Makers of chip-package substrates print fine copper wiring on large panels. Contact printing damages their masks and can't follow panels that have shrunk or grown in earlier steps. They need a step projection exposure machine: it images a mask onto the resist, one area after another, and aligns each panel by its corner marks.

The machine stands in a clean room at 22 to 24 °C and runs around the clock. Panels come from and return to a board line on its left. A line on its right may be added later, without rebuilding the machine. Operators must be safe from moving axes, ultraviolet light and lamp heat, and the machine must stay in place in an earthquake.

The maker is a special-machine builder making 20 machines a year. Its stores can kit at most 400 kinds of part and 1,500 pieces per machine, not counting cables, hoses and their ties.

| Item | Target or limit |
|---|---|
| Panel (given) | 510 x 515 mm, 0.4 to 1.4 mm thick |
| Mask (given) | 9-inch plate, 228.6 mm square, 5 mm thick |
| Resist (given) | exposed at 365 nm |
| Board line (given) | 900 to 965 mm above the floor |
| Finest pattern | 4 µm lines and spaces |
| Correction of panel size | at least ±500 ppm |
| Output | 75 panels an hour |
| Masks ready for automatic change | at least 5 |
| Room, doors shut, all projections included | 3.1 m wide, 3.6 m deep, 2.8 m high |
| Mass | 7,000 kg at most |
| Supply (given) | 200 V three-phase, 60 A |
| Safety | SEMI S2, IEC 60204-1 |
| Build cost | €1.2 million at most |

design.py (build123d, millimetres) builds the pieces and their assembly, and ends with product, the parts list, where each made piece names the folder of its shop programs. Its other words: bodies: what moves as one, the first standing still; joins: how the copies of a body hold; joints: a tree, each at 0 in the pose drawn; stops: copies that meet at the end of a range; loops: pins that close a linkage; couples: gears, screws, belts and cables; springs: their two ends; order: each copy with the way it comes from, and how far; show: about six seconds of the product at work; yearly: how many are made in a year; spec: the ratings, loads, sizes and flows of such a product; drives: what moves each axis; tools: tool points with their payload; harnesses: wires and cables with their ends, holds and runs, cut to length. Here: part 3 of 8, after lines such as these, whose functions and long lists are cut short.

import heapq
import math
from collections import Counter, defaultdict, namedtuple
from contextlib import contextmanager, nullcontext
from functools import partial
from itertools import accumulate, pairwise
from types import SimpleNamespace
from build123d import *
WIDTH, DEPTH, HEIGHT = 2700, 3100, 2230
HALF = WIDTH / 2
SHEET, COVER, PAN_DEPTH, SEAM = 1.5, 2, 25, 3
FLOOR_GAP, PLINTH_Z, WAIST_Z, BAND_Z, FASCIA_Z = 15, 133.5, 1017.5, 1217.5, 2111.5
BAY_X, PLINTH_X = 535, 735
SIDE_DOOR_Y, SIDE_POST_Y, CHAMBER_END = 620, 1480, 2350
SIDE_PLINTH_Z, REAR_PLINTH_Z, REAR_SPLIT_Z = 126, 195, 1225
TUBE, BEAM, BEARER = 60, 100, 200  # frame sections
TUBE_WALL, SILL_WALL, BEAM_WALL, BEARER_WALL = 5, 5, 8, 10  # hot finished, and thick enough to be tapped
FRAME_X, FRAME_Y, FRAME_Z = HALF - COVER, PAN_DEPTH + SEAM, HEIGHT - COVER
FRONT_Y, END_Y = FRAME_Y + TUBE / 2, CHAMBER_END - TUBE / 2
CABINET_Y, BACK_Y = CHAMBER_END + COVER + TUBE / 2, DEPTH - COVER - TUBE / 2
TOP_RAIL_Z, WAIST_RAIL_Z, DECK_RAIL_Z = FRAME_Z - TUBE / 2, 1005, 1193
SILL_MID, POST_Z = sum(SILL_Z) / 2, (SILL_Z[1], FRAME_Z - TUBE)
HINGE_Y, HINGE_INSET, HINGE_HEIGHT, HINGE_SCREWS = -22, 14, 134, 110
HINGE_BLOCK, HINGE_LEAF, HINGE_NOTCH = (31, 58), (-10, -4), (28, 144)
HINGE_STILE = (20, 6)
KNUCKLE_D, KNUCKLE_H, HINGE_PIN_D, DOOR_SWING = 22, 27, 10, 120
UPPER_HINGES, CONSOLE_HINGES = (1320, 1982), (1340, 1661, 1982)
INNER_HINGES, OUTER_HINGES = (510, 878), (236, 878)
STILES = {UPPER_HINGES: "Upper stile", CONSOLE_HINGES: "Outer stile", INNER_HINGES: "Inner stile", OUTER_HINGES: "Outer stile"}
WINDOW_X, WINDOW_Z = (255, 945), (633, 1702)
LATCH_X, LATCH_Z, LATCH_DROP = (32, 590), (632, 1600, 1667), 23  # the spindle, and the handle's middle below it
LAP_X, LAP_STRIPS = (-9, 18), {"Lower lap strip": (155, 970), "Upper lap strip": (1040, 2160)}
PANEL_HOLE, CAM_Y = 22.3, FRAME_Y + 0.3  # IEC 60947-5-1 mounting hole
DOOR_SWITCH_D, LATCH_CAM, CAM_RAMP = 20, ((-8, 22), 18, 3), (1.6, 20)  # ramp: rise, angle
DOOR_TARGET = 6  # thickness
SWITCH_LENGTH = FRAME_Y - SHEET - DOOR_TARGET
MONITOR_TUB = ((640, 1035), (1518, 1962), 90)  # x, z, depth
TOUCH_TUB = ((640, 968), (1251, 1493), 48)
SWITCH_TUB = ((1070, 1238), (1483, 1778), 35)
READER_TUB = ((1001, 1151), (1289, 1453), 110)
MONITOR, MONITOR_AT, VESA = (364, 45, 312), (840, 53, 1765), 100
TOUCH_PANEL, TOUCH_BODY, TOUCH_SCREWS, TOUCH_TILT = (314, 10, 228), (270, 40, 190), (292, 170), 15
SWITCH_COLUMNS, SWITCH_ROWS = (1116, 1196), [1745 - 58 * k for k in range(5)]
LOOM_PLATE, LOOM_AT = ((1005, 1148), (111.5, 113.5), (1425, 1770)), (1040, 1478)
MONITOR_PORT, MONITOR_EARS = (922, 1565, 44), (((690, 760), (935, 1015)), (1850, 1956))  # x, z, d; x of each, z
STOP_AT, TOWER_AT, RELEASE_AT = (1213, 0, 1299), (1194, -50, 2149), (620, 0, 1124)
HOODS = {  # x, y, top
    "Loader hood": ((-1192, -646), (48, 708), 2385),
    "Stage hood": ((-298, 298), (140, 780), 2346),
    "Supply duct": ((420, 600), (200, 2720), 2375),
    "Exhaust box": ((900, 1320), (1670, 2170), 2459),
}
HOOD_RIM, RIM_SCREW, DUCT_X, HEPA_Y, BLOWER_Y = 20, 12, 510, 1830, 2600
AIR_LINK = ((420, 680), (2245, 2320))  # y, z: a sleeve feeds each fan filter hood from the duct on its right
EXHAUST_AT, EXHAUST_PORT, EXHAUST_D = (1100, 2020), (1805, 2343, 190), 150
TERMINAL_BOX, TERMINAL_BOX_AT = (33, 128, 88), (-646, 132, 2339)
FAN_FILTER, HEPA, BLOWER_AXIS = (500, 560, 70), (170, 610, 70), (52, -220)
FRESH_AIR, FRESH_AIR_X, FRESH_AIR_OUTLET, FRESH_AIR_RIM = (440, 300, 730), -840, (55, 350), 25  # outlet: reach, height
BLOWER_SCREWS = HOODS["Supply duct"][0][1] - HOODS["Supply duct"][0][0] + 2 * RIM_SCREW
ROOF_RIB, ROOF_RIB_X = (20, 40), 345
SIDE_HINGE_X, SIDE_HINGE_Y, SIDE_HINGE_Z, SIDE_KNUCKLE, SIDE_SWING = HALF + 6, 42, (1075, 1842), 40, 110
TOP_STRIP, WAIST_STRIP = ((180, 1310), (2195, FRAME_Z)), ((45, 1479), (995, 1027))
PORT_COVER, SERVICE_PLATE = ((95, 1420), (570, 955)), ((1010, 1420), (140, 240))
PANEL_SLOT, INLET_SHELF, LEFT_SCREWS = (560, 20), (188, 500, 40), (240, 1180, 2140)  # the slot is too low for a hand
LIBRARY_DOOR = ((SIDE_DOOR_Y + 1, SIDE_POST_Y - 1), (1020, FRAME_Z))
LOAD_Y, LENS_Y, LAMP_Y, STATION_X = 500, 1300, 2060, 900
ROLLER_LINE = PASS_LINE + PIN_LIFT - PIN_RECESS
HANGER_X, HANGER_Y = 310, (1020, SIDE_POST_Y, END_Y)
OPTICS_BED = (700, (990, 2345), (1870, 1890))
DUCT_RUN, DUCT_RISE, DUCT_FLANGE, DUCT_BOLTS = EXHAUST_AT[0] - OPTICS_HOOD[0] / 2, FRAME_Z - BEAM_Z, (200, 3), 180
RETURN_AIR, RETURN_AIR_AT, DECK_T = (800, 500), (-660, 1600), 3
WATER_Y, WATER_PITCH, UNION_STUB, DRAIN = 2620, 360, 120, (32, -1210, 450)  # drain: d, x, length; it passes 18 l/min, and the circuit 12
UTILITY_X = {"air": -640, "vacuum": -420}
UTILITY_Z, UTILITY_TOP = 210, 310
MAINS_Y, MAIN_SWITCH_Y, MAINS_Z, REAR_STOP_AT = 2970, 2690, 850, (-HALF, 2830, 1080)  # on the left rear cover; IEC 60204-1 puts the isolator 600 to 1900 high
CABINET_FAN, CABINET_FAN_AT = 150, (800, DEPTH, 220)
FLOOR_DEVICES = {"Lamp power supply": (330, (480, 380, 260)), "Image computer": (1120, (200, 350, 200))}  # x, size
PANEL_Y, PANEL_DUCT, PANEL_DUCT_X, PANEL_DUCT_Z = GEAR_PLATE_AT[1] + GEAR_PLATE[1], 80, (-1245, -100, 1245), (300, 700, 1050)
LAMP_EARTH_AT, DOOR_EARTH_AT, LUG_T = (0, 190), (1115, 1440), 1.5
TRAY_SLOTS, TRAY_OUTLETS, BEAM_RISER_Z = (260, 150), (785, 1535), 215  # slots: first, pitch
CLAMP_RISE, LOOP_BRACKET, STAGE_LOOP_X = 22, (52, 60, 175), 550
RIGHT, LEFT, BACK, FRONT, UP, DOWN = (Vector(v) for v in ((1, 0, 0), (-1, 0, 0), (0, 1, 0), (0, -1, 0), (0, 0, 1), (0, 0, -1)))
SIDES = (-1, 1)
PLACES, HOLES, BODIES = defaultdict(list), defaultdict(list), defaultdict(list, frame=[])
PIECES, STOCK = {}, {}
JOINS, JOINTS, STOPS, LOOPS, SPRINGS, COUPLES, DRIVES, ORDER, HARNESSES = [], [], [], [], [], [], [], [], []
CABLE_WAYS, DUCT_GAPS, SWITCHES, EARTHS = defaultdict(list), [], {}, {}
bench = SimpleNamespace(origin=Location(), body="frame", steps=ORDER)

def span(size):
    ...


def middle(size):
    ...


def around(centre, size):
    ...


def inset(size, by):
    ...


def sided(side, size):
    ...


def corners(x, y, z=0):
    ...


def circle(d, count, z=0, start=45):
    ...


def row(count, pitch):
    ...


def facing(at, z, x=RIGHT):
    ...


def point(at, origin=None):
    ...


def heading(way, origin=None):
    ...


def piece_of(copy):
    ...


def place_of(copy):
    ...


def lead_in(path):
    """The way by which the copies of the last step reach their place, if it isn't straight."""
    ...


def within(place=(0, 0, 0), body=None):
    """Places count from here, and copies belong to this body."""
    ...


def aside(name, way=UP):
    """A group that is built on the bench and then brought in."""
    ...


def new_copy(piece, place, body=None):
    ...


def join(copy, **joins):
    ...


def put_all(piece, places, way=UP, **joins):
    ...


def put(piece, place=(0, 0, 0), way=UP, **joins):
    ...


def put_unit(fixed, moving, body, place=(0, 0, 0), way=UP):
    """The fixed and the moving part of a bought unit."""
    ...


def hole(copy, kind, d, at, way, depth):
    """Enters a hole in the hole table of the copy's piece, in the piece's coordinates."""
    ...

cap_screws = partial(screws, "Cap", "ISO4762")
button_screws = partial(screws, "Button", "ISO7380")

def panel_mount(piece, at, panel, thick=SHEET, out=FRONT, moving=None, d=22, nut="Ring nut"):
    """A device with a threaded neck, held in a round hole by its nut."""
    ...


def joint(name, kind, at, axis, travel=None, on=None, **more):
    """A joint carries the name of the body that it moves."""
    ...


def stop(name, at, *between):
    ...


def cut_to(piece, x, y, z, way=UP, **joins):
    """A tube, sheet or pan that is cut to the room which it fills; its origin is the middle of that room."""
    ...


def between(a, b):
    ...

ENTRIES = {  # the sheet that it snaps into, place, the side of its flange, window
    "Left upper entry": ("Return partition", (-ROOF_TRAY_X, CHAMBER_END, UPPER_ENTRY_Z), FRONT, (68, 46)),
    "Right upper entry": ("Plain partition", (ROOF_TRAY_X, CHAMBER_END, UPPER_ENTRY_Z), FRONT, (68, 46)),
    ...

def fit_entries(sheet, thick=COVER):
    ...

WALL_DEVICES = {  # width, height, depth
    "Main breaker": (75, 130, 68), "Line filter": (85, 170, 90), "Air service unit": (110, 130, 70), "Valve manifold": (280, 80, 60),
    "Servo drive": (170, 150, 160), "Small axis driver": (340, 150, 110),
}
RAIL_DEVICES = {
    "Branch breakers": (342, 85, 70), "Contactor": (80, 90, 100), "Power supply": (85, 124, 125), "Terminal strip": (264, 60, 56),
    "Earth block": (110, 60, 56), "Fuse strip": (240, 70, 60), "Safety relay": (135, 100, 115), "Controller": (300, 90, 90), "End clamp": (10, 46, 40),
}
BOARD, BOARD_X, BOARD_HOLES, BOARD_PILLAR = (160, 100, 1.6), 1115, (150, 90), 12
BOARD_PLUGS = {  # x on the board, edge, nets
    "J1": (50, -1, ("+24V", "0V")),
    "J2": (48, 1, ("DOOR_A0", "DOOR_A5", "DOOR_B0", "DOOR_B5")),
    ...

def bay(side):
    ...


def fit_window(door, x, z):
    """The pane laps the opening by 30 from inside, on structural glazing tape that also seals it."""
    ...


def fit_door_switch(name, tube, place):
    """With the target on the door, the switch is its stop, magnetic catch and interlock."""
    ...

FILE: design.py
def fit_door_target(name, door, out):
    """It meets the end of a front door's switch, or the flank of a cover's."""
    place = place_of(SWITCHES[name])
    at = place.position + (FRONT * SWITCH_LENGTH if out == FRONT else (DOWN * SWITCH_LENGTH + out * DOOR_SWITCH_D) / 2)
    return put("Door target", bench.origin.inverse() * facing(at, out, UP), -out, glue=door)


SWITCH_STRIP = {  # piece, column, line
    "mode": ("Mode key switch", 0, 0), "service": ("Service socket", 0, 2), "buzzer": ("Buzzer", 0, 3), "reset": ("Round button", 1, 0),
    "power": ("Power key switch", 1, 1), "start": ("Square button", 1, 2), "pause": ("Square button", 1, 3), "silence": ("Round button", 1, 4),
}


def fit_console(door):
    tubs = {}
    for name, (x, z, depth) in (("Monitor tub", MONITOR_TUB), ("Switch tub", SWITCH_TUB), ("Reader tub", READER_TUB)):
        tubs[name] = cut_to(name, inset(x, -SHEET), (SHEET, depth + SHEET), inset(z, -SHEET), BACK, weld=door)
    x, z, depth = TOUCH_TUB
    tilted = Pos(middle(x), SHEET, middle(z)) * Rot(-TOUCH_TILT, 0, 0) * Pos(0, depth, 0)
    touch_tub = put("Touch tub", tilted, BACK, weld=door)
    cut_to("Monitor stay", (MONITOR_EARS[0][0][0], MONITOR_EARS[0][1][1]), (MONITOR_TUB[2] - COVER, MONITOR_TUB[2]), MONITOR_EARS[1], FRONT, weld=tubs["Monitor tub"])
    plate = cut_to("Loom plate", *LOOM_PLATE, BACK, weld=tubs["Reader tub"])
    EARTHS["console"] = put("Earth stud", facing((DOOR_EARTH_AT[0], LOOM_PLATE[1][1], DOOR_EARTH_AT[1]), BACK), BACK, weld=plate)
    reader_at = (middle(READER_TUB[0]), 40, READER_TUB[1][0])
    holster = put("Reader holster", reader_at, FRONT)
    button_screws(4, [Vector(reader_at) + (dx, 0, -SHEET) for dx in row(2, 48)], UP, tubs["Reader tub"], holster, SHEET, bite=8)
    put("Code reader", Vector(reader_at) + (0, 0, 2), [UP * 12, FRONT * 120], rests=holster)
    with within(tilted):
        screen = put("Touch panel", way=FRONT)
        bench.steps[-1]["put"].append(new_copy("Touch panel glass", (0, 0, 0)))
        join(screen, glue="Touch panel glass-1")
        button_screws(4, [(u, SHEET, v) for u, v, _ in corners(*TOUCH_SCREWS)], FRONT, touch_tub, screen, SHEET, bite=4)
    with within(MONITOR_AT):
        reach = MONITOR_TUB[2] - MONITOR_AT[1]
        spacer = put("Monitor spacer", (0, 3, 0), FRONT)
        bracket = put("Monitor bracket", way=FRONT)
        monitor = put("Monitor", way=FRONT)
        bench.steps[-1]["put"].append(new_copy("Monitor glass", (0, 0, 0)))
        cap_screws(4, [(u, reach + SHEET, v) for u, v, _ in corners(VESA, VESA)], FRONT, [tubs["Monitor tub"], spacer, bracket], monitor, reach + SHEET)
    for name, (piece, column, line) in SWITCH_STRIP.items():
        SWITCHES[name], = panel_mount(piece, (SWITCH_COLUMNS[column], SWITCH_TUB[2], SWITCH_ROWS[line]), tubs["Switch tub"])
    put("Stop guard", facing(STOP_AT, FRONT), FRONT)
    panel_mount("Emergency stop", Vector(STOP_AT) + FRONT * 2, door, SHEET + 2)


def fit_door(name, side, x, z, hinges, post, switch, window=None, latch=None, lap=None, after=None):
    """A front door that is hinged on its outer edge; `side` is the side of that edge."""
    body, latch_body = name.lower(), name.lower() + " latch"
    outer = max(map(abs, x)) == HALF
    axis_x = side * (HALF - HINGE_INSET if outer else BAY_X + HINGE_INSET)
    screw_x, feet = -side * middle(HINGE_BLOCK), []
    with aside(body, FRONT), within(body=body):
        door = cut_to(name, x, (0, PAN_DEPTH), z)
        target = fit_door_target(name, door, FRONT)
        wide, thick = HINGE_STILE
        stile = cut_to(STILES[hinges], around(axis_x + screw_x, wide), (SHEET, SHEET + thick), inset((hinges[0], hinges[-1]), -HINGE_HEIGHT / 2), BACK, weld=door)
        if lap:
            cut_to(lap, LAP_X, (SHEET, FRAME_Y), LAP_STRIPS[lap], BACK, weld=door)
        if name == "Upper left door":
            cut_to("Gauge blank", (-1280, -655), (SHEET, 2 * SHEET), (1860, 2106), BACK, weld=door)
        if name == "Console door":
            fit_console(door)
        if window:
            fit_window(door, *window)
        if latch:
            at = (latch[0], 0, latch[1])
            housing, handle = panel_mount("Latch housing", at, door, moving=("Latch handle", latch_body))
            joint(latch_body, "hinge", at, FRONT * side, (0, 90), holds_by=[housing, handle])
        for level in hinges:
            with within((axis_x, HINGE_Y, level)):
                leaf, foot = put_unit("Right hinge leaf" if side > 0 else "Left hinge leaf", "Hinge foot", "frame", way=FRONT)
                feet.append(foot)
                points = [(screw_x, HINGE_LEAF[0], dz) for dz in row(2, HINGE_SCREWS)]
                cap_screws(5, points, BACK, [leaf, door], stile, SHEET - HINGE_Y - HINGE_LEAF[0], sunk=4.5)
    for foot, level in zip(feet, hinges):
        cap_screws(6, [(axis_x, FRAME_Y - 6, level + dz) for dz in row(2, HINGE_SCREWS)], BACK, foot, post, 6, bite=6)
    if latch:
        with within((latch[0], CAM_Y, latch[1]), latch_body):
            put("Latch cam", facing((0, 0, 0), BACK, LEFT * side), [BACK * 110, LEFT * 2700])
            button_screws(5, [(0, 3, 0)], FRONT, [], handle, 0, bite=8)
            lead_in([BACK * 110, LEFT * 2700])
    first = {latch_body: 90} if latch else after
    joint(body, "hinge", (axis_x, HINGE_Y, hinges[0]), UP * side, (0, DOOR_SWING), after=first, lifts_off=True)
    stop(body, 0, target, switch)
    stop(body, DOOR_SWING, leaf, feet[-1])


def fit_front_doors(f):
    lower, upper = inset((PLINTH_Z, WAIST_Z), SEAM / 2), inset((BAND_Z, FASCIA_Z), SEAM / 2)
    rows = (("Lower", lower, INNER_HINGES, f.middle_rail, WAIST_RAIL_Z - 10), ("Upper", (WAIST_Z + SEAM / 2, HEIGHT), UPPER_HINGES, f.roof_rail[FRONT_Y], TOP_RAIL_Z))
    for (level, z, hinges, rail, switch_z), window_z, latch_z in zip(rows, WINDOW_Z, LATCH_Z):
        right = f"{level} middle right door"
        for s, name in zip(SIDES, (f"{level} middle left door", right)):
            switch = fit_door_switch(name, rail, facing((s * 110, FRAME_Y, switch_z), FRONT))
            closure = {"latch": (LATCH_X[0], latch_z)} if s > 0 else {"lap": f"{level} lap strip", "after": {right.lower() + " latch": 90, right.lower(): 90}}
            fit_door(name, s, sided(s, inset((0, BAY_X), SEAM / 2)), z, hinges, f.door_post[s], switch, (s * WINDOW_X[0], window_z), **closure)
    for name, s, z, hinges, latch_z in (("Lower left door", -1, lower, OUTER_HINGES, LATCH_Z[0]), ("Lower right door", 1, lower, OUTER_HINGES, LATCH_Z[0]),
                                        ("Upper left door", -1, upper, UPPER_HINGES, LATCH_Z[2]), ("Console door", 1, upper, CONSOLE_HINGES, LATCH_Z[2])):
        switch = fit_door_switch(name, f.door_post[s], facing((s * (BAY_X + 17), FRAME_Y, latch_z + 87), FRONT, UP))
        window = (s * WINDOW_X[1], WINDOW_Z[0]) if z == lower else None
        fit_door(name, s, bay(s), z, hinges, f.post[s, FRONT_Y], switch, window, (s * LATCH_X[1], latch_z))


# ---------------------------------------------------------------- sides and back
def fit_cover(name, out, face, u, z, seats, grips=(), shelf=None, thick=COVER, d=5):
    """A flat cover on the plane `face`, looking `out`; seats: the copy behind each list of screws (u, z)."""
    def at(along, level, proud):
        return out * (face + proud) + (Vector(0, along, level) if out.X else Vector(along, 0, level))

    across = sided(out.X + out.Y, (face, face + thick))
    with aside(f"{name.lower()} {len(PLACES[name]) + 1}", out) if grips or shelf else nullcontext():
        cover = cut_to(name, *((across, u) if out.X else (u, across)), z, out)
        for grip in grips:
            put("Cover grip", facing(at(*grip, thick), out, UP.cross(out)), out, weld=cover)
        if name in SWITCHES:
            fit_door_target(name, cover, out)
        if shelf:
            put("Inlet shelf", shelf, -out, weld=cover)
    for behind, points in seats:
        button_screws(d, [at(*p, thick) for p in points], -out, cover, behind, thick)
    return cover


def grid(us, zs):
    return [(u, z) for u in us for z in zs]


FRONT_BAY, MIDDLE_BAY, REAR_BAY = (FRAME_Y, SIDE_POST_Y - 1), (SIDE_POST_Y + 1, CHAMBER_END - 2), (CHAMBER_END + 4, DEPTH)
GRIPS = {
    "Lower middle cover": grid(around(middle(MIDDLE_BAY), 330), [622]), "Upper middle cover": grid(around(middle(MIDDLE_BAY), 330), [1700]),
    "Lower rear cover": grid(around(middle(REAR_BAY), 404), [835]), "Upper rear cover": grid(around(middle(REAR_BAY), 404), [1843]),
    "Lower back cover": grid(around(-FRAME_X / 2, 600), [835]), "Library door": [(760, 1500)],
}


def fit_side_switches(f):
    doors = (("Front side door", 1, SIDE_DOOR_Y - 90), ("Rear side door", 1, SIDE_DOOR_Y + 90), ("Upper middle cover", 1, SIDE_POST_Y + 120), ("Library door", -1, SIDE_DOOR_Y + 90))
    for name, s, y in doors:
        fit_door_switch(name, f.top[s], facing((s * (FRAME_X - DOOR_TARGET - DOOR_SWITCH_D / 2), y, POST_Z[1]), DOWN))
        lead_in([DOWN * 20, RIGHT * s * 100])


SIDE_DOORS = {  # side, hinge line, post, hand of its hinges
    "Front side door": (1, SIDE_HINGE_Y, FRONT_Y, "Side hinge"),
    "Rear side door": (1, SIDE_POST_Y, SIDE_POST_Y, "Rear hinge"),
    "Library door": (-1, SIDE_POST_Y, SIDE_POST_Y, "Side hinge"),
}


def side_hinge_places(name, drop=0):
    s, axis_y, *_ = SIDE_DOORS[name]
    return [facing((s * SIDE_HINGE_X, axis_y, level - drop), RIGHT * s, BACK if axis_y < SIDE_DOOR_Y else FRONT) for level in SIDE_HINGE_Z]


def weld_side_hinges(f):
    """The socket halves are welded to the bare frame, and masked when it is coated."""
    f.hinge_sockets = {name: put_all("Side hinge base", side_hinge_places(name, SIDE_KNUCKLE / 2), RIGHT * s, weld=f.post[s, post_y]) for name, (s, _, post_y, _) in SIDE_DOORS.items()}


def fit_side_door(f, name, y, z, rib_y, rib_screws=()):
    """It is lowered into its sockets while it stands open; shut, the roof's edge keeps it down."""
    s, axis_y, _, hand = SIDE_DOORS[name]
    out, body, at, axis = RIGHT * s, name.lower(), (s * SIDE_HINGE_X, axis_y, SIDE_HINGE_Z[0]), (DOWN if axis_y < SIDE_DOOR_Y else UP) * s
    with aside(body, [UP * 35, out * 300]), within(body=body):
        door = cut_to(name, sided(s, (FRAME_X, HALF)), y, z)
        put_all(f"{hand} wing", side_hinge_places(name), out, weld=door)
        rib = cut_to("Side door rib", sided(s, (FRAME_X - 20, FRAME_X)), around(rib_y, 20), (1080, 2140), -out, weld=[door] * (not rib_screws))
        for grip_y, grip_z in GRIPS.get(name, ()):
            put("Cover grip", facing((s * HALF, grip_y, grip_z), out, UP.cross(out)), out, weld=door)
        if rib_screws:
            button_screws(4, [(s * HALF, rib_y, level) for level in rib_screws], -out, door, rib, COVER)
        target = fit_door_target(name, door, out)
    bench.steps[-1]["turn"] = {"at": at, "axis": heading(axis), "angle": 90}
    joint(body, "hinge", at, axis, (0, SIDE_SWING))
    stop(body, 0, target, SWITCHES[name])
    stop(body, SIDE_SWING, door, f.hinge_sockets[name][0])


def fit_right_side(f, c):
    side = partial(fit_cover, out=RIGHT, face=FRAME_X)
    (before, behind), z = around(SIDE_POST_Y, 30), (WAIST_STRIP[1][1] + 2, FRAME_Z)
    fit_side_door(f, "Front side door", inset((SIDE_HINGE_Y, SIDE_DOOR_Y), 1), z, 105, [1680 + dz for dz in row(3, 383)])
    fit_side_door(f, "Rear side door", inset((SIDE_DOOR_Y, SIDE_POST_Y), 1), z, 636, [1620 + dz for dz in row(5, 240)])
    side("Top strip", u=TOP_STRIP[0], z=TOP_STRIP[1], thick=10, seats=[(f.top[1], grid((300, 745, 1190), [2210]))])
    side("Waist strip", u=WAIST_STRIP[0], z=WAIST_STRIP[1], thick=12, seats=[(f.waist[1], grid((120, 762, 1404), [1011]))])
    for name, y, top, frame in (("Front side plinth", FRONT_BAY, SIDE_PLINTH_Z, f), ("Middle side plinth", MIDDLE_BAY, REAR_PLINTH_Z, f),
                                ("Rear side plinth", REAR_BAY, REAR_PLINTH_Z, c)):
        side(name, u=y, z=(FLOOR_GAP, top - 0.5), seats=[(frame.sill[1], grid(inset(y, 90), [SILL_MID]))])
    levels = (170, 530, 960)
    lower = side("Outlet cover", u=FRONT_BAY, z=(SIDE_PLINTH_Z + 0.5, WAIST_STRIP[1][0] - 1), shelf=facing((FRAME_X, LOAD_Y, ROLLER_LINE - PANEL_SLOT[1] / 2), UP, LEFT),
                 seats=[(f.post[1, FRONT_Y], grid([FRONT_Y], levels)), (f.post[1, SIDE_POST_Y], grid([before], levels))])
    y, z = PORT_COVER
    side("Port blank", face=HALF, u=y, z=z, d=4, seats=[(lower, grid(inset(y, 12), (*inset(z, 30), middle(z))) + grid([middle(y)], inset(z, 12)))])
    y, z = SERVICE_PLATE
    plate = side("Service plate", face=HALF, u=y, z=z, d=4, seats=[(lower, grid(inset(y, 15), inset(z, 12)))])
    cut_to("Service cowl", (HALF + COVER, HALF + COVER + 15), inset(y, 10), around(middle(z), 30), RIGHT, weld=plate)
    for name, y, split, gap, posts in (("middle", MIDDLE_BAY, WAIST_Z, 0.5, ((f.post[1, SIDE_POST_Y], behind), (f.post[1, END_Y], END_Y))),
                                       ("rear", REAR_BAY, REAR_SPLIT_Z, 2, ((c.post[1, CABINET_Y], CABINET_Y), (c.post[1, BACK_Y], BACK_Y)))):
        for cover, z in ((f"Lower {name} cover", (REAR_PLINTH_Z + 0.5, split - gap)), (f"Upper {name} cover", (split + gap, FRAME_Z))):
            side(cover, u=y, z=z, grips=GRIPS[cover], seats=[(post, grid([u], inset(z, 110))) for post, u in posts])


def fit_left_side(f):
    side = partial(fit_cover, out=LEFT, face=FRAME_X, z=(FLOOR_GAP, FRAME_Z))
    (before, behind), levels = around(SIDE_POST_Y, 30), (170, 960, 2120)
    fit_side_door(f, "Library door", *LIBRARY_DOOR, 636)
    seats = [(f.post[-1, FRONT_Y], grid([FRONT_Y], levels)), (f.post[-1, SIDE_POST_Y], grid([before], levels[:2])), (f.top[-1], [(SIDE_DOOR_Y - 30, TOP_RAIL_Z)])]
    side("Inlet cover", u=FRONT_BAY, seats=seats, shelf=(-FRAME_X, LOAD_Y, ROLLER_LINE - PANEL_SLOT[1] / 2))
    side("Left middle cover", u=MIDDLE_BAY, seats=[(f.post[-1, SIDE_POST_Y], grid([behind], LEFT_SCREWS)), (f.post[-1, END_Y], grid([END_Y], LEFT_SCREWS))])


def fit_utility_panel(c):
    with aside("back plinth", BACK):
        plinth = fit_cover("Back plinth", BACK, DEPTH - COVER, 2 * FRAME_X - 2, (FLOOR_GAP, UTILITY_TOP - 0.5), [])
        for x in UTILITY_X.values():
            panel_mount("Bulkhead union", (x, DEPTH - COVER, UTILITY_Z), plinth, COVER, FRONT)
        put("Cabinet fan", facing(CABINET_FAN_AT, BACK), BACK, snap=plinth)
    button_screws(5, [(x, DEPTH, SILL_MID) for x in row(3, 1000)], FRONT, plinth, c.cross[BACK_Y], COVER)


def fit_supply_wall(c):
    """The left rear cover stays on. Mains enter below the plenum's floor and water above it, so no water passes the electrics."""
    with aside("supply wall", LEFT):
        wall = fit_cover("Left rear cover", LEFT, FRAME_X, REAR_BAY, (FLOOR_GAP, FRAME_Z), [])
        panel_mount("Mains gland", (-HALF, MAINS_Y, MAINS_Z), wall, COVER, LEFT, d=32, nut="Gland nut")
        with within(facing((-HALF, MAIN_SWITCH_Y, MAINS_Z), LEFT, BACK)):
            hole(wall, "clear", 40, (0, 0, 0), DOWN, COVER)
            button_screws(4, [(x, 0, 0) for x in row(2, 60)], DOWN, wall, put("Main switch", (0, 0, -COVER), DOWN), COVER)
        put("Stop guard", facing(REAR_STOP_AT, LEFT, BACK), LEFT)
        panel_mount("Emergency stop", Vector(REAR_STOP_AT) + LEFT * 2, wall, COVER + 2, LEFT)
        for piece, z in zip(("Water valve", "Check valve"), around(RETURN_AIR_AT[1], WATER_PITCH)):
            panel_mount(piece, (-FRAME_X, WATER_Y, z), wall, COVER, RIGHT)
    for y in (CABINET_Y, BACK_Y):
        button_screws(5, [(-HALF, y, z) for z in LEFT_SCREWS], RIGHT, wall, c.post[-1, y], COVER)


def fit_back(c):
    back = partial(fit_cover, out=BACK, face=DEPTH - COVER)
    for s in SIDES:
        for name, z in (("Lower back cover", (UTILITY_TOP + 0.5, REAR_SPLIT_Z - 2)), ("Upper back cover", (REAR_SPLIT_Z + 2, FRAME_Z))):
            seats = [(c.post[0, BACK_Y], grid([s * 16], inset(z, 150))), (c.post[s, BACK_Y], grid([s * (FRAME_X - 16)], inset(z, 150)))]
            back(name, u=sided(s, (1, FRAME_X - 1)), z=z, seats=seats, grips=[(-s * u, level) for u, level in GRIPS.get(name, ())])
    x, _, z = place_of("Drain pipe-1").position
    hole("Upper back cover-1", "clear", DRAIN[0] + 1, (x, DEPTH, z), FRONT, COVER)


# ---------------------------------------------------------------- roof
def hang_from_roof(piece, roof, size, points):
    """Its screws go in from below, so it is changed from the chamber and the ductwork stays on."""
    bosses = put_all("Panel boss", [facing((*at, COVER + FRAME_Y - SHEET), DOWN) for at in points])
    join(roof, weld=bosses)
    unit = put(piece, way=DOWN)
    for boss, at in zip(bosses, points):
        cap_screws(6, [(*at, -size[2])], UP, [unit, roof], boss, size[2] + COVER, sunk=size[2] - TUBE_WALL + COVER)


def fit_fans(roof):
    for x in span(2 * ROOF_RIB_X):
        cut_to("Roof rib", around(x, ROOF_RIB[0]), inset(between(FRONT_Y, HANGER_Y[0]), 3), (FRAME_Z - ROOF_RIB[1], FRAME_Z), DOWN, weld=roof)
    for x, y, _ in (HOODS["Loader hood"], HOODS["Stage hood"]):
        with within((middle(x), middle(y), FRAME_Z)):
            hang_from_roof("Fan filter unit", roof, FAN_FILTER, grid(inset(FAN_FILTER[0], 12), [0]))


def fit_supply_filters(roof):
    """Of the 20 m3/min from the coil, the fan filter units take 14; these let the rest fall between lens and lamp house, over the laser's beams."""
    fit_entries(roof)
    for x in span(2 * DUCT_X):
        with within((x, HEPA_Y, FRAME_Z)):
            hang_from_roof("Supply filter", roof, HEPA, grid([0], inset(HEPA[1], 12)))


def fit_fresh_air(f):
    """It blows 14 m3/min of room air into the coil, which draws the other 6 from the chamber.
    The lamp's exhaust takes 10, so 4 leave by the panel slot and the seams, and the chamber stands 5 Pa over the room."""
    with within((FRESH_AIR_X, END_Y - TUBE / 2, FRAME_Z)):
        unit = put("Fresh air unit", way=[FRONT * 70, UP * 1000])
        cap_screws(6, [(x, -TUBE_WALL, -TUBE / 2) for x in span(FRESH_AIR[0] + FRESH_AIR_RIM)], BACK, unit, f.roof_rail[END_Y], TUBE_WALL)


def fit_blower(duct, roof, x):
    """Its screws stand in the open, in the duct's rim; it comes out through the back."""
    with within(facing((x, BLOWER_Y, FRAME_Z), UP, LEFT * x)):
        blower = put("Supply blower", way=[DOWN * 100, FRONT * math.copysign(900, x)])
        button_screws(5, [(u, 0, COVER + SHEET) for u in span(BLOWER_SCREWS)], DOWN, [duct, roof], blower, COVER + SHEET)

def fit_roof(f, c):
    fit_fresh_air(f)
    roofs = []
    for name, y, seats, equip in (("Front roof", (FRAME_Y, SIDE_POST_Y - 0.5), ((f, FRONT_Y, 0), (f, SIDE_POST_Y, -15)), fit_fans),
                                  ("Middle roof", (SIDE_POST_Y + 0.5, CHAMBER_END), ((f, SIDE_POST_Y, 15), (f, END_Y, 0)), fit_supply_filters),
                                  ("Rear roof", (CHAMBER_END + 1, DEPTH), ((c, CABINET_Y, 0), (c, BACK_Y, 0)), None)):
        with aside(name.lower()) if equip else nullcontext():
            roofs.append(cut_to(name, WIDTH, y, (FRAME_Z, HEIGHT)))
            if equip:
                equip(roofs[-1])
        for frame, rail_y, off in seats:
            button_screws(5, [(x, rail_y + off, HEIGHT) for x in span(2500)], DOWN, roofs[-1], frame.roof_rail[rail_y], COVER)
    front, centre, rear = roofs
    rim, flange_top = RIM_SCREW, HEIGHT + SHEET
    x, y, top = HOODS["Supply duct"]
    for s in SIDES:
        with aside(f"{'right' if s > 0 else 'left'} supply duct"):
            duct = cut_to("Supply duct", sided(s, x), (y[0], middle(y)), (HEIGHT, top))
            rear_duct = cut_to("Rear supply duct", sided(s, x), (middle(y), y[1]), (HEIGHT, top), BACK, weld=duct)
            vane = put("Duct baffle", (s * DUCT_X, y[0] + SHEET, top - 75), [BACK * 10, DOWN * 200])
            button_screws(5, [(u, y[0], top - 52) for u in around(s * DUCT_X, 86)], BACK, duct, vane, SHEET)
        button_screws(4, [(u, y[0] + 50, flange_top) for u in inset(sided(s, x), -rim)], DOWN, duct, front, SHEET)
        join(duct, glue=front)  # the rims of ducts and hoods are bedded in sealant
        join(rear_duct, glue=[centre, rear])
        fit_blower(rear_duct, rear, s * DUCT_X)
    for s, name in zip(SIDES, ("Loader hood", "Stage hood")):
        x, y, top = HOODS[name]
        with aside(name.lower()):
            hood = cut_to(name, x, y, (HEIGHT, top))
            if name == "Loader hood":
                put("Terminal box", TERMINAL_BOX_AT, RIGHT, weld=hood)
            else:
                bar = cut_to("Hood bar", 520, (y[0] + SHEET, y[0] + SHEET + 6), around(top - 24, 20), [BACK * 10, DOWN * 200])
                button_screws(5, [(u, y[0], top - 24) for u in row(3, 230)], BACK, hood, bar, SHEET)
        for v in inset(y, -rim):
            through, into = ([hood, front], f.roof_rail[FRONT_Y]) if v < FRAME_Y + TUBE else ([hood], front)
            button_screws(4, [(u, v, flange_top) for u in inset(x, 90)], DOWN, through, into, SHEET + COVER * (front in through))
        join(hood, glue=front)
        gap = x[1], sided(s, HOODS["Supply duct"][0])[0]
        cut_to(name.replace("hood", "sleeve"), gap, *(inset(size, -4) for size in AIR_LINK), glue=[hood, f"Supply duct-{(s + 3) // 2}"])
    with within((*EXHAUST_AT, HEIGHT)):
        blower = put("Exhaust blower")
        grip = COVER + DUCT_FLANGE[1]
        cap_screws(5, circle(DUCT_BOLTS, 2, -grip, 90), UP, ["Duct flange-3", centre], blower, grip)
        lead_in([DOWN * 350, RIGHT * 600])
    x, y, top = HOODS["Exhaust box"]
    with aside("exhaust box"):
        box = cut_to("Exhaust box", x, y, (HEIGHT, top))
        put("Exhaust guard", facing((x[1] - SHEET, *EXHAUST_PORT[:2]), LEFT, UP), [LEFT * 20, DOWN * 300], weld=box)
        lid = cut_to("Exhaust lid", (1075, 1305), (y[0] - SHEET, y[0]), (HEIGHT + 20, top - 14), FRONT)
        button_screws(3, [(u, y[0] - SHEET, v) for u, v in grid((1120, 1280), (HEIGHT + 40, top - 32))], BACK, lid, box, SHEET)
    button_screws(4, [(u, v, flange_top) for u, v in grid(inset(x, 60), inset(y, -rim))], DOWN, box, centre, SHEET)


# ---------------------------------------------------------------- wiring: how a harness is laid
Node = namedtuple("Node", "name at lead way")  # an end or a hold; lead: points that its runs pass first; way: toward the load
Cable = namedtuple("Cable", "kind d")
STAND_OUT = {"ferrule": 5, "screw": 5, "ring": 11, "pluggable": 10, "JST": 8, "RJ45": 22, "HDMI": 30, "USB-A": 24, "C13": 44, "M8": 30, "M12": 40, "M17": 52, "D-sub": 34}
CORE_COLOURS = ("brown", "blue", "black", "white", "grey", "pink", "red", "violet", "green", "yellow", "orange", "turquoise")
LIGHT_NETS = {"PE": 0, "5V": 0.1, "GND": 0.1, "A": 0.02, "B": 0.02, "HOME": 0.02, "COMMON": 0.02}  # amps
LANE_PITCH, LANES, TERMINAL_HEIGHT, SIDE_NAMES = 8, 5, 28, {-1: "Left", 1: "Right"}
taken = Counter()  # lanes of each cable way, and width used in each row of terminals or of an entry plate


def foot_on(straight, at):
    _, start, end = straight
    return tuple(min(max(v, min(a, b)), max(a, b)) for v, a, b in zip(at, start, end))


def nearest(way, at):
    """The straight of a cable way that lies nearest, and the point on it."""
    open_ones = [s for s in CABLE_WAYS[way] if way != "panel" or s[1][2] == s[2][2]]
    straight = min(open_ones, key=lambda s: math.dist(foot_on(s, at), at))
    return straight, foot_on(straight, at)


def shortest(way, start, goal):
    """The corners on the shortest path through a cable way."""
    nodes = {start, goal, *(p for _, *ends in CABLE_WAYS[way] for p in ends)}
    queue, seen = [(0, [start])], set()
    while True:
        cost, path = heapq.heappop(queue)
        here = path[-1]
        if here == goal:
            return path
        if here not in seen:
            seen.add(here)
            for straight in (s for s in CABLE_WAYS[way] if foot_on(s, here) == here):
                for node in (n for n in nodes - seen if foot_on(straight, n) == n):
                    heapq.heappush(queue, (cost + math.dist(here, node) + 1, [*path, node]))


def main_tray(way, points):
    """Names the tray or duct in which a run lies for most of its length."""
    steps = [tuple(p + (q - p) * mm / (q - p).length) for p, q in pairwise(points) for mm in range(10, round((q - p).length), 20)]
    trays = Counter(tray for at in steps for tray in {straight[0] for straight in CABLE_WAYS[way] if math.dist(foot_on(straight, at), at) < 40})
    return {"in": tray for tray, count in trays.items() if count > (0.7 if "Post" in tray else 0.58) * len(steps)}


def free_length(points, radius=60):
    """Length along the points, with the corners rounded."""
    legs = [Vector(b) - Vector(a) for a, b in pairwise(points)]
    total = sum(leg.length for leg in legs)
    for before, after in pairwise(legs):
        if half := math.radians(before.get_angle(after)) / 2:
            tangent = min(radius * math.tan(half), 0.7 * before.length, 0.7 * after.length)
            total -= 2 * tangent * (1 - half / math.tan(half))
    return math.ceil(total)


class Harness:
    """Wires, cables or hoses that are laid together, after the step of the order that comes last so far."""

    def __init__(self, name):
        self.ends, self.holds, self.runs, self.wires, self.cables, self.lanes, self.bound = {}, {}, [], [], [], {}, set()
        HARNESSES.append({"name": name, "after": ORDER[-1]["put"][0], "ends": self.ends, "holds": self.holds, "runs": self.runs, "wires": self.wires, "cables": self.cables})

    def end(self, copy, by, at, out, *lead, row=None, **more):
        name, out = f"{piece_of(copy).lower()} {len(self.ends) + 1}", Vector(out)
        self.ends[name] = {"on": copy, "by": by, "at": tuple(at), "out": tuple(out), "row": tuple(row or (BACK if abs(out.X) > 0.5 else RIGHT)), **more}
        return Node(name, Vector(at) + out * STAND_OUT.get(by.split()[0], 0), lead, -out)

    def terminal(self, copy, out, poles=1, pitch=5, by="ferrule"):
        """The next free terminals or socket in the upper or lower row of a device in the cabinet, or on the face of one that stands on its floor."""
        piece, centre, wide = piece_of(copy), place_of(copy).position, poles * pitch
        size = FLOOR_DEVICES[piece][1] if piece in FLOOR_DEVICES else {**WALL_DEVICES, **RAIL_DEVICES}[piece]
        x = centre.X - size[0] / 2 + 3 + taken[copy, out.Z] + wide / 2
        taken[copy, out.Z] += wide + 3
        assert taken[copy, out.Z] <= size[0], f"{copy} has no terminal left"
        if piece in FLOOR_DEVICES:
            at = Vector(x, centre.Y - size[1] / 2, PANEL_DUCT_Z[0])
        else:
            at = Vector(x, PANEL_Y + TERMINAL_HEIGHT, centre.Z) + out * size[1] / 2
            for u in row(poles, pitch) if by == "ferrule" and copy.endswith("-1") else ():
                hole(copy, "clear", min(pitch - 1.5, 7), (x + u, PANEL_Y + 0.7 * size[2], at.Z - 6 * out.Z), FRONT, 3)
        return self.end(copy, by, at, out, **({"pitch": pitch} if by == "ferrule" else {"keyed": "labelled"}))

    def board_plug(self, ref):
        x, edge, _ = BOARD_PLUGS[ref]
        self.ends[ref] = {"board": "Interlock board-1", "ref": ref, "keyed": "coding pins", "fitted_in_place": True}
        return Node(ref, Vector(point((x, edge * (BOARD[1] / 2 + 10), BOARD[2] + 4), place_of("Interlock board-1"))), (), DOWN * edge)

    def hold(self, kind, at, along, d=0, **how):
        name = f"{kind} {len(self.holds) + 1}"
        self.bound |= {name} if d > 9 else set()
        self.holds[name] = {"at": tuple(at), "along": tuple(along), **how}
        return Node(name, Vector(at), (), Vector(along))

    def entry(self, piece, d):
        """The next free place in an entry plate, which is pierced there."""
        (wide, high), place, pitch = ENTRIES[piece][3], PLACES[piece][0], 22
        level = next(k for k in range(high // pitch) if taken[piece, k] + d + 8 <= wide)
        at = point((taken[piece, level] + 5 + (d - wide) / 2, row(high // pitch, pitch - 1)[level], 3), place)
        taken[piece, level] += d + 4
        way = Vector(heading(DOWN, place))
        hole(f"{piece}-1", "clear", d + 0.2, at, way, 10)
        return self.hold("entry", Vector(at) + way * 3.5, way, by=f"{piece}-1")

    def tie(self, sheet, on, out, along, d, thick=DECK_T, **how):
        """A cable tie through two holes in a sheet."""
        for s in SIDES:
            hole(sheet, "clear", 5, Vector(on) + out.cross(along) * s * max(d / 2 + 2, 6), -out, thick)
        return self.hold("tie", Vector(on) + out * (d / 2 + 0.6), along, d, tie=sheet, **how)

    def edge_tie(self, plate, on, out, along, d, thick):
        """A cable tie round a level plate's edge, through a hole beside it."""
        hole(plate, "clear", 5, Vector(on) - out * 8 + UP * thick / 2, DOWN, thick)
        return self.hold("tie", Vector(on) + out * (d / 2 + 0.6), along, d, tie=plate)

    def tray_tie(self, tray, slot, d, sense=1):
        """A tie through a pair of a tray's slots."""
        place = place_of(tray)
        tie = self.hold("tie", point((TRAY_SLOTS[0] + slot * TRAY_SLOTS[1] - STOCK[piece_of(tray)][0] / 2, 0, SHEET + d / 2 + 0.6), place), heading(RIGHT * sense, place), d, tie=tray)
        return tie._replace(lead=[tie.at - tie.way * 70, tie.at - tie.way * 220 + Vector(heading(UP, place)) * 20])

    def clip(self, copy, on, out, along, d, **how):
        """A bonded cable mount."""
        return self.hold("clip", Vector(on) + out * (d / 2 + 0.6), along, d, by="tape", on=copy, **how)

    def clamp(self, copy, along, d):
        at = Vector(point((0, 0, CLAMP_RISE), place_of(copy)))
        if copy.endswith("-1"):
            hole(copy, "clear", round(d + 0.3, 1), at - along * 10, along, 20)
        return self.hold("clamp", at, along, d, by=copy)

    def lane(self, way):
        if way not in self.lanes:
            i, j = taken[way] % LANES, taken[way] // LANES % LANES
            taken[way] += 1
            self.lanes[way] = Vector([(k - LANES // 2) * LANE_PITCH for k in (i, (i + j) % LANES, j)])
        return self.lanes[way]

    def strip(self, at, along, **more):
        """A jacket ends here, and its cores go on as wires."""
        name = f"jacket end {len(self.ends) + 1}"
        self.ends[name] = {"by": "strip", "at": tuple(at), "along": tuple(along), **more}
        return Node(name, Vector(at), (), Vector(along))

    def in_lane(self, way, near):
        (_, start, end), at = nearest(way, near)
        return Vector(at) + self.lane(way), (Vector(end) - Vector(start)).normalized()

    def fork(self, way, near):
        """A breakout in a cable way."""
        return self.hold("fork", *self.in_lane(way, near))

    def joining(self, way, at):
        """Where a run that comes from this point turns into its lane."""
        (_, start, end), foot = nearest(way, tuple(at))
        if way == "panel" and abs(at.Z - foot[2]) > PANEL_DUCT / 2:
            DUCT_GAPS.append((at.X, foot[2], math.copysign(1, at.Z - foot[2])))
        return foot, Vector([f if a != b else v if abs(v - f) < 31 else f + shift for v, f, a, b, shift in zip(at, foot, start, end, self.lane(way))])

    def lay(self, a, way, b, **how):
        """A run through trays or ducts."""
        before, after = [Vector(p) for p in (a.at, *a.lead)], [Vector(p) for p in (*b.lead[::-1], b.at)]
        (start, first), (goal, last) = self.joining(way, before[-1]), self.joining(way, after[0])
        points = [*before, first, *(Vector(p) + self.lane(way) for p in shortest(way, start, goal)[1:-1]), last, *after]
        for k in range(len(points) - 3, 0, -1):  # no jog that is shorter than a bend
            if (points[k] - points[k + 1]).length < 45 and len(before) - 1 <= k < len(points) - len(after):
                points[k:k + 2] = [points[k] if k < len(before) else points[k + 1]]
        points = [points[0], *(q for p, q in pairwise(points) if (q - p).length > 1)]
        self.runs.append({"via": [a.name, 0, *map(tuple, points[1:-1]), b.name], "dressed": True, **how, **main_tray(way, points)})
        return b._replace(lead=[b.at + b.way * 70] * ("tie" in b.name))

    def dress(self, a, *via, **how):
        """Single wires, bent by hand along the points to the last node."""
        self.runs.append({"via": [a.name, 0, *map(tuple, via[:-1]), via[-1].name], "dressed": True, **how})

    def binding(self, a, b):
        """Thick bundles are tied between their holds."""
        return {"cover": "ties"} if {a.name, b.name} <= self.bound and self.cables[1:] else {}

    def hang(self, a, *via, slack=0, **how):
        """A free length past the points to the last node."""
        long = free_length([a.at, *via[:-1], via[-1].at]) + slack
        self.runs.append({"via": [a.name, long, *map(tuple, via[:-1]), via[-1].name], **self.binding(a, via[-1]), **how})
        return via[-1]

    def sweep(self, *nodes, slack=0):
        """Free lengths that curve smoothly from node to node."""
        for a, b in pairwise(nodes):
            reach = min(0.42 * (b.at - a.at).length, 160)
            curve = Edge.make_bezier(a.at, a.at + a.way * reach, b.at - b.way * reach, b.at)
            self.runs.append({"via": [a.name, math.ceil(curve.length + slack), *(point(curve @ share) for share in (0.25, 0.5, 0.75)), b.name], **self.binding(a, b)})
        return nodes[-1]

    def loop(self, fixed, moving, travel, **how):
        """A self-supporting U that rolls with a slide; a linked chain would shed on the panel."""
        lag = (moving.at - fixed.at).dot(fixed.way)
        high = (moving.at - fixed.at - fixed.way * lag).length
        legs = travel / 2 + 0.7 * high
        low, top = fixed.at + fixed.way * (legs + lag) / 2, moving.at + fixed.way * (legs - lag) / 2
        bend = Edge.make_three_point_arc(low, (low + top) / 2 + fixed.way * high / 2, top)
        self.runs.append({"via": [fixed.name, round(legs + bend.length), *(point(bend @ (k / 4)) for k in range(5)), moving.name], **how})
        return moving

    def connect(self, a, b, nets, size, amps, first=(1, 1)):
        for k, net in enumerate(nets):
            colour = "green-yellow" if net == "PE" else "black" if "_L" in net or amps > 50 else "white" if net == "0V" else "blue"
            colour = next((CORE_COLOURS[pin + k - 1] for end, pin in zip((a, b), first) if end.name.startswith("jacket")), colour)
            self.wires.append([net, f"{a.name}.{first[0] + k}", f"{b.name}.{first[1] + k}", f"{size} {colour}", 0 if net == "PE" else amps])

    def carry(self, a, b, cable, nets=(), amps=0.1):
        cores = [[net, str(k + 1), str(k + 1), "green-yellow" if net == "PE" else CORE_COLOURS[k], LIGHT_NETS.get(net.split("_")[-1], amps)] for k, net in enumerate(nets)]
        self.cables.append({"kind": cable.kind, "d": cable.d, "from": a.name, "to": b.name, **({"cores": cores} if cores else {})})

    def leave_cabinet(self, start, piece, d):
        """From a terminal through the panel's ducts to an entry plate."""
        entry = self.entry(piece, d)
        self.lay(start, "panel", behind(entry))
        return entry


class Trunk(Harness):
    """Cables and hoses that leave the cabinet together for one part of the machine."""

    def __init__(self, name):
        super().__init__(name)
        self.sources, self.sizes = [], {}

    def load(self, kind, copy, at, out, source=None, by=None, **how):
        """A line from its source to a copy; at and out are in the copy's coordinates."""
        line, place = LINES[kind], place_of(copy)
        plug = "fitting" if "hose" in line.cable.kind else "ferrule" if line.nets else "RJ45"
        end = self.end(copy, by or ("fitting" if plug == "fitting" else "lead"), point(at, place), heading(out, place), **how)
        self.sources.append(self.terminal(source or line.source, line.row, len(line.nets) or 1, line.pitch, plug))
        tag = copy.upper().replace(" ", "_").replace("-", "_")
        self.carry(self.sources[-1], end, line.cable, [net if net in ("PE", *DC) else f"{tag}_{net}" for net in line.nets], line.amps)
        self.sizes[end.name] = line.cable.d
        return end

    def across(self, *ends):
        """The size of the bundle to these ends, or to all."""
        sizes = [self.sizes[end.name] for end in ends] or list(self.sizes.values())
        return round(sum(sizes) if len(sizes) < 3 else 1.2 * math.hypot(*sizes), 1)

    def leave(self, piece):
        entry = self.entry(piece, self.across())
        for source in self.sources:
            self.lay(source, "panel", behind(entry))
        return entry

    def along_floor(self, s, slot, room=0):
        tie = self.tray_tie(f"Floor tray-{(s + 3) // 2}", slot, self.across() + room, -1)
        entry = self.leave(f"{SIDE_NAMES[s]} lower entry")
        return self.lay(entry._replace(lead=[entry.at + FRONT * 100]), ("floor", s), tie)

    def up_beams(self, slot):
        return self.lay(self.along_floor(-1, 5.15), ("floor", -1), self.tray_tie("Beam tray-1", slot, self.across()))

    def under_roof(self, s):
        """Along a roof tray, across under a hanger rail, and down to the side of the optics bed."""
        d, y = self.across(), SIDE_POST_Y
        tie = self.lay(self.leave(f"{SIDE_NAMES[s]} upper entry"), "roof", self.tray_tie(f"Riser tray-{(s + 3) // 2}", 2, d))
        tie = self.lay(tie, "roof", self.tray_tie(f"Roof tray-{(s + 3) // 2}", 10, d, -1))
        clips = [self.clip("Hanger rail-2", (s * x, y, POST_Z[1]), DOWN, LEFT * s, d) for x in (1050, 800, 550)]
        self.hang(tie, tie.at + (0, -120, 30), tie.at + (-s * 20, -220, 90), clips[0].at + RIGHT * s * 110, clips[0])
        return self.sweep(*clips, self.clip("Optics bed-1", (s * OPTICS_BED[0] / 2, y, middle(OPTICS_BED[2])), RIGHT * s, DOWN, d))


def behind(entry):
    """An entry plate as the cabinet's ducts reach it."""
    return entry._replace(lead=[(entry.at.X, PANEL_Y + PANEL_DUCT / 2, entry.at.Z)] if entry.at.Y < PANEL_Y else ())


def poles(name, count=2, earth=False):
    return [f"{name}_L{k + 1}" for k in range(count)] + ["PE"] * earth


# ---------------------------------------------------------------- wiring: supplies and loads
# 200 V three-phase, 46 A at most, in 16 mm2: site cable, Main switch, Main breaker 60 A, Line filter, Branch breakers, Terminal strip.
#   Through both contactors, which either Emergency stop drops, 40 A: Lamp power supply (20 A breaker, 17 A), two Servo drives (10 A, 5 A each),
#   trim heater (16 A, 10 A), two supply blowers and two fan filter units (8 A, 4.8 A).
#   Always live, 6 A: exhaust blower, which cools the lamp down, and Fresh air unit (6 A, 3.5 A); Image computer (6 A, 1.5 A); Power supply (6 A, 2.8 A).
# 50 V, 100 A: Lamp power supply to the Igniter under the lamp house, by two 50 mm2 leads. The supply's no-load voltage fires it;
#   its 40 kV pulse stays inside the earthed house, on a high-voltage lead to the Anode bushing. The switch of the Lamp house door (two channels), the Airflow switch
#   and the Lamp thermostat are wired to its safety inhibit: each puts out the arc and blocks the igniter, whatever the Controller asks.
# 24 V, 20 A: Power supply, Fuse strip; from there Small axis driver (10 A fuse), console screens (3 A),
#   Controller, Valve manifold and Cabinet fan (2 A each), Safety relay and Interlock board (1 A each).
# Safety, two channels: both Emergency stops and the contactors' mirror contacts to the Safety relay; twelve door switches in series to the relays of the Interlock board,
#   whose contacts go to the Safety relay and feed the safety shutter. The board also switches tower and buzzer for the Controller.
#   The stop button or any door opens the quick stop of both Servo drives at once (IEC 60204-1, stop category 1): 1200 N halt the stage in 0.09 s and 26 mm.
#   It also takes the enable from the Small axis driver and the cylinders' valves, and 0.2 s later from the Servo drives, whose relays then short the windings,
#   as they do when the mains fail. An outer door leaves the vacuum on, and the lamp burning in its closed house.
# Servo drive 1: stage y, stage x, theta. Servo drive 2: transfer, changer, library with its brake. Each has a power and an encoder cable.
# Small axis driver: two conveyors, three focus lifts, lens shifter, three mask axes, four blade axes, shutter and safety shutter, one cable each.
# Controller: panel, limit, focus, leak and image sensors, the dose monitor, reed switches, three interferometers.
# Image computer: four cameras. Fuse strip (2 A): laser.
# Valve manifold: four isolators, two hand cylinders, the mask cylinder, two pin cylinders; vacuum to hands, chuck zones and mask holder.
# Water 15 C, 12 l/min, through the Water valve (Controller, 0.35 A) to the Air coil, and back through the Check valve.
# Air 0.6 MPa to the Air service unit and on to the Valve manifold; vacuum to the Valve manifold.
DC, DC_OUT = ("+24V", "0V"), ("Fuse strip-1", DOWN)
FAN_CABLE, HEATER_CABLE, SIGNAL_CABLE = Cable("3x0.75 cable", 6.2), Cable("3x2.5 cable", 9), Cable("4x0.25 cable", 4.8)
NETWORK_CABLE, SUPPLY_HOSE = Cable("Cat6", 5.6), Cable("PU hose 12x8", 12)
Feed = namedtuple("Feed", "cable source row pitch nets amps", defaults=((), 0.1))
LINES = {
    "servo": Feed(Cable("4x0.75 screened robot cable", 6.5), "Servo drive-1", DOWN, 6, ("U", "V", "W", "PE"), 3),
    "braked servo": Feed(Cable("6x0.5 screened cable", 7), "Servo drive-2", DOWN, 6, ("U", "V", "W", "PE", "BRAKE_1", "BRAKE_2"), 1),
    "encoder": Feed(Cable("encoder robot cable", 4.3), "Servo drive-1", DOWN, 16),
    "brushless": Feed(Cable("7x0.25 screened robot cable", 5.4), "Small axis driver-1", DOWN, 3.2, ("U", "V", "W", "5V", "GND", "A", "B"), 1.2),
    "stepper": Feed(Cable("6x0.25 screened robot cable", 5), "Small axis driver-1", DOWN, 3.2, ("A1", "A2", "B1", "B2", "HOME", "COMMON"), 1),
    "pair": Feed(Cable("2x0.5 cable", 4.8), "Small axis driver-1", DOWN, 4, ("PLUS", "MINUS"), 1.3),
    "supply": Feed(Cable("2x0.5 cable", 4.8), *DC_OUT, 5, DC, 1.3),
    "sensor": Feed(Cable("3x0.14 robot cable", 3.5), "Controller-1", UP, 4, (*DC, "OUT")),
    "reeds": Feed(Cable("3x0.14 robot cable", 3.5), "Controller-1", UP, 4, ("+24V", "UP", "DOWN")),
    "contact": Feed(Cable("2x0.5 silicone cable", 4.8), "Lamp power supply-1", FRONT, 5, ("SEND", "RETURN")),
    "switch": Feed(Cable("2x0.5 cable", 4.8), "Lamp power supply-1", FRONT, 5, ("SEND", "RETURN")),
    "guard": Feed(SIGNAL_CABLE, "Lamp power supply-1", FRONT, 5, ("SEND_1", "RETURN_1", "SEND_2", "RETURN_2")),
    "data": Feed(NETWORK_CABLE, "Controller-1", DOWN, 16),
    "camera": Feed(NETWORK_CABLE, "Image computer-1", FRONT, 16),
    "hose": Feed(Cable("PU hose 4x2.5", 4), "Valve manifold-1", UP, 11),
    "large hose": Feed(Cable("PU hose 6x4", 6), "Valve manifold-1", DOWN, 14),
}
PANEL_WIRES = {  # from, to (device, row, pitch of its terminals), nets, wire, amps
    "Breaker to filter": (("Main breaker-1", UP, 22), ("Line filter-1", UP, 14), poles("MAIN", 3), "16 mm2", 46),
    "Filter to contactor": (("Line filter-1", DOWN, 11), ("Contactor-1", UP, 17), poles("CLEAN", 3), "16 mm2", 40),
    "Contactor link": (("Contactor-1", DOWN, 17), ("Contactor-2", DOWN, 17), poles("LINK", 3), "16 mm2", 40),
    "Switched feed": (("Contactor-2", UP, 17), ("Branch breakers-1", UP, 17), poles("SWITCHED", 3), "16 mm2", 40),
    "Live feed": (("Line filter-1", DOWN, 11), ("Branch breakers-1", UP, 17), poles("CLEAN", 3), "16 mm2", 6),
    "Lamp branch": (("Branch breakers-1", DOWN, 16), ("Terminal strip-1", DOWN, 8), poles("LAMP", 3), "4 mm2", 17),
    "Servo branch 1": (("Branch breakers-1", DOWN, 16), ("Servo drive-1", UP, 8), poles("SERVO1", 3), "1.5 mm2", 5),
    "Servo branch 2": (("Branch breakers-1", DOWN, 16), ("Servo drive-2", UP, 8), poles("SERVO2", 3), "1.5 mm2", 5),
    "Heater branch": (("Branch breakers-1", DOWN, 16), ("Terminal strip-1", DOWN, 8), poles("HEATER"), "2.5 mm2", 10),
    "Fan branch": (("Branch breakers-1", DOWN, 16), ("Terminal strip-1", DOWN, 8), poles("FAN"), "1.5 mm2", 4.8),
    "Exhaust branch": (("Branch breakers-1", DOWN, 16), ("Terminal strip-1", DOWN, 8), poles("EXHAUST"), "1.5 mm2", 3.5),
    "Computer branch": (("Branch breakers-1", DOWN, 16), ("Terminal strip-1", DOWN, 8), poles("COMPUTER"), "1.5 mm2", 1.5),
    "Supply branch": (("Branch breakers-1", DOWN, 16), ("Power supply-1", DOWN, 8), poles("SUPPLY"), "1.5 mm2", 2.8),
    "Filter earth": (("Earth block-1", DOWN, 12), ("Line filter-1", UP, 14), ["PE"], "10 mm2", 0),
    "Terminal earth": (("Earth block-1", DOWN, 12), ("Terminal strip-1", DOWN, 12), ["PE"], "6 mm2", 0),
    "Supply earth": (("Earth block-1", DOWN, 12), ("Power supply-1", DOWN, 8), ["PE"], "1.5 mm2", 0),
    "Servo earth 1": (("Earth block-1", DOWN, 12), ("Servo drive-1", UP, 8), ["PE"], "2.5 mm2", 0),
    "Servo earth 2": (("Earth block-1", DOWN, 12), ("Servo drive-2", UP, 8), ["PE"], "2.5 mm2", 0),
    "24 V feed": (("Power supply-1", UP, 10), ("Fuse strip-1", UP, 10), DC, "4 mm2", 16),
    "Driver supply": (DC_OUT, ("Small axis driver-1", UP), DC, "1.5 mm2", 9),
    "Controller supply": (DC_OUT, ("Controller-1", DOWN), DC, "0.75 mm2", 1.5),
    "Relay supply": (DC_OUT, ("Safety relay-1", DOWN), DC, "0.75 mm2", 0.6),
    "Valve supply": (DC_OUT, ("Valve manifold-1", UP), DC, "0.75 mm2", 1),
    "Contactor coil 1": (("Safety relay-1", DOWN), ("Contactor-1", DOWN, 8), ("COIL_1", "0V"), "0.75 mm2", 0.2),
    "Contactor coil 2": (("Safety relay-1", DOWN), ("Contactor-2", DOWN, 8), ("COIL_2", "0V"), "0.75 mm2", 0.2),
    **{f"Contactor feedback {k}": (("Safety relay-1", DOWN), (f"Contactor-{k}", UP, 8), (f"OPEN_{k}", f"OPEN_{k + 1}"), "0.5 mm2", 0.05) for k in (1, 2)},
    "Relay state": (("Safety relay-1", UP), ("Controller-1", UP), ("SAFE", "RESET"), "0.5 mm2", 0.1),
    **{f"Safe stop {k}": (("Safety relay-1", UP), (copy, UP), ("ENABLE_A", "ENABLE_B"), "0.5 mm2", 0.05)
       for k, copy in enumerate(("Servo drive-1", "Servo drive-2", "Small axis driver-1", "Valve manifold-1"), 1)},
    "Air pressure": (("Air service unit-1", UP), ("Controller-1", DOWN), ("INPUT_24V", "AIR_GOOD"), "0.5 mm2", 0.1),
}
FIELD_BUS = [("Image computer-1", "Controller-1"), *pairwise(("Controller-1", "Servo drive-2", "Servo drive-1", "Small axis driver-1", "Valve manifold-1")),
             ("Controller-1", "Lamp power supply-1")]


def network_socket(h, copy):
    return h.terminal(copy, FRONT if piece_of(copy) in FLOOR_DEVICES else DOWN if copy == "Controller-1" else UP, pitch=16, by="RJ45")
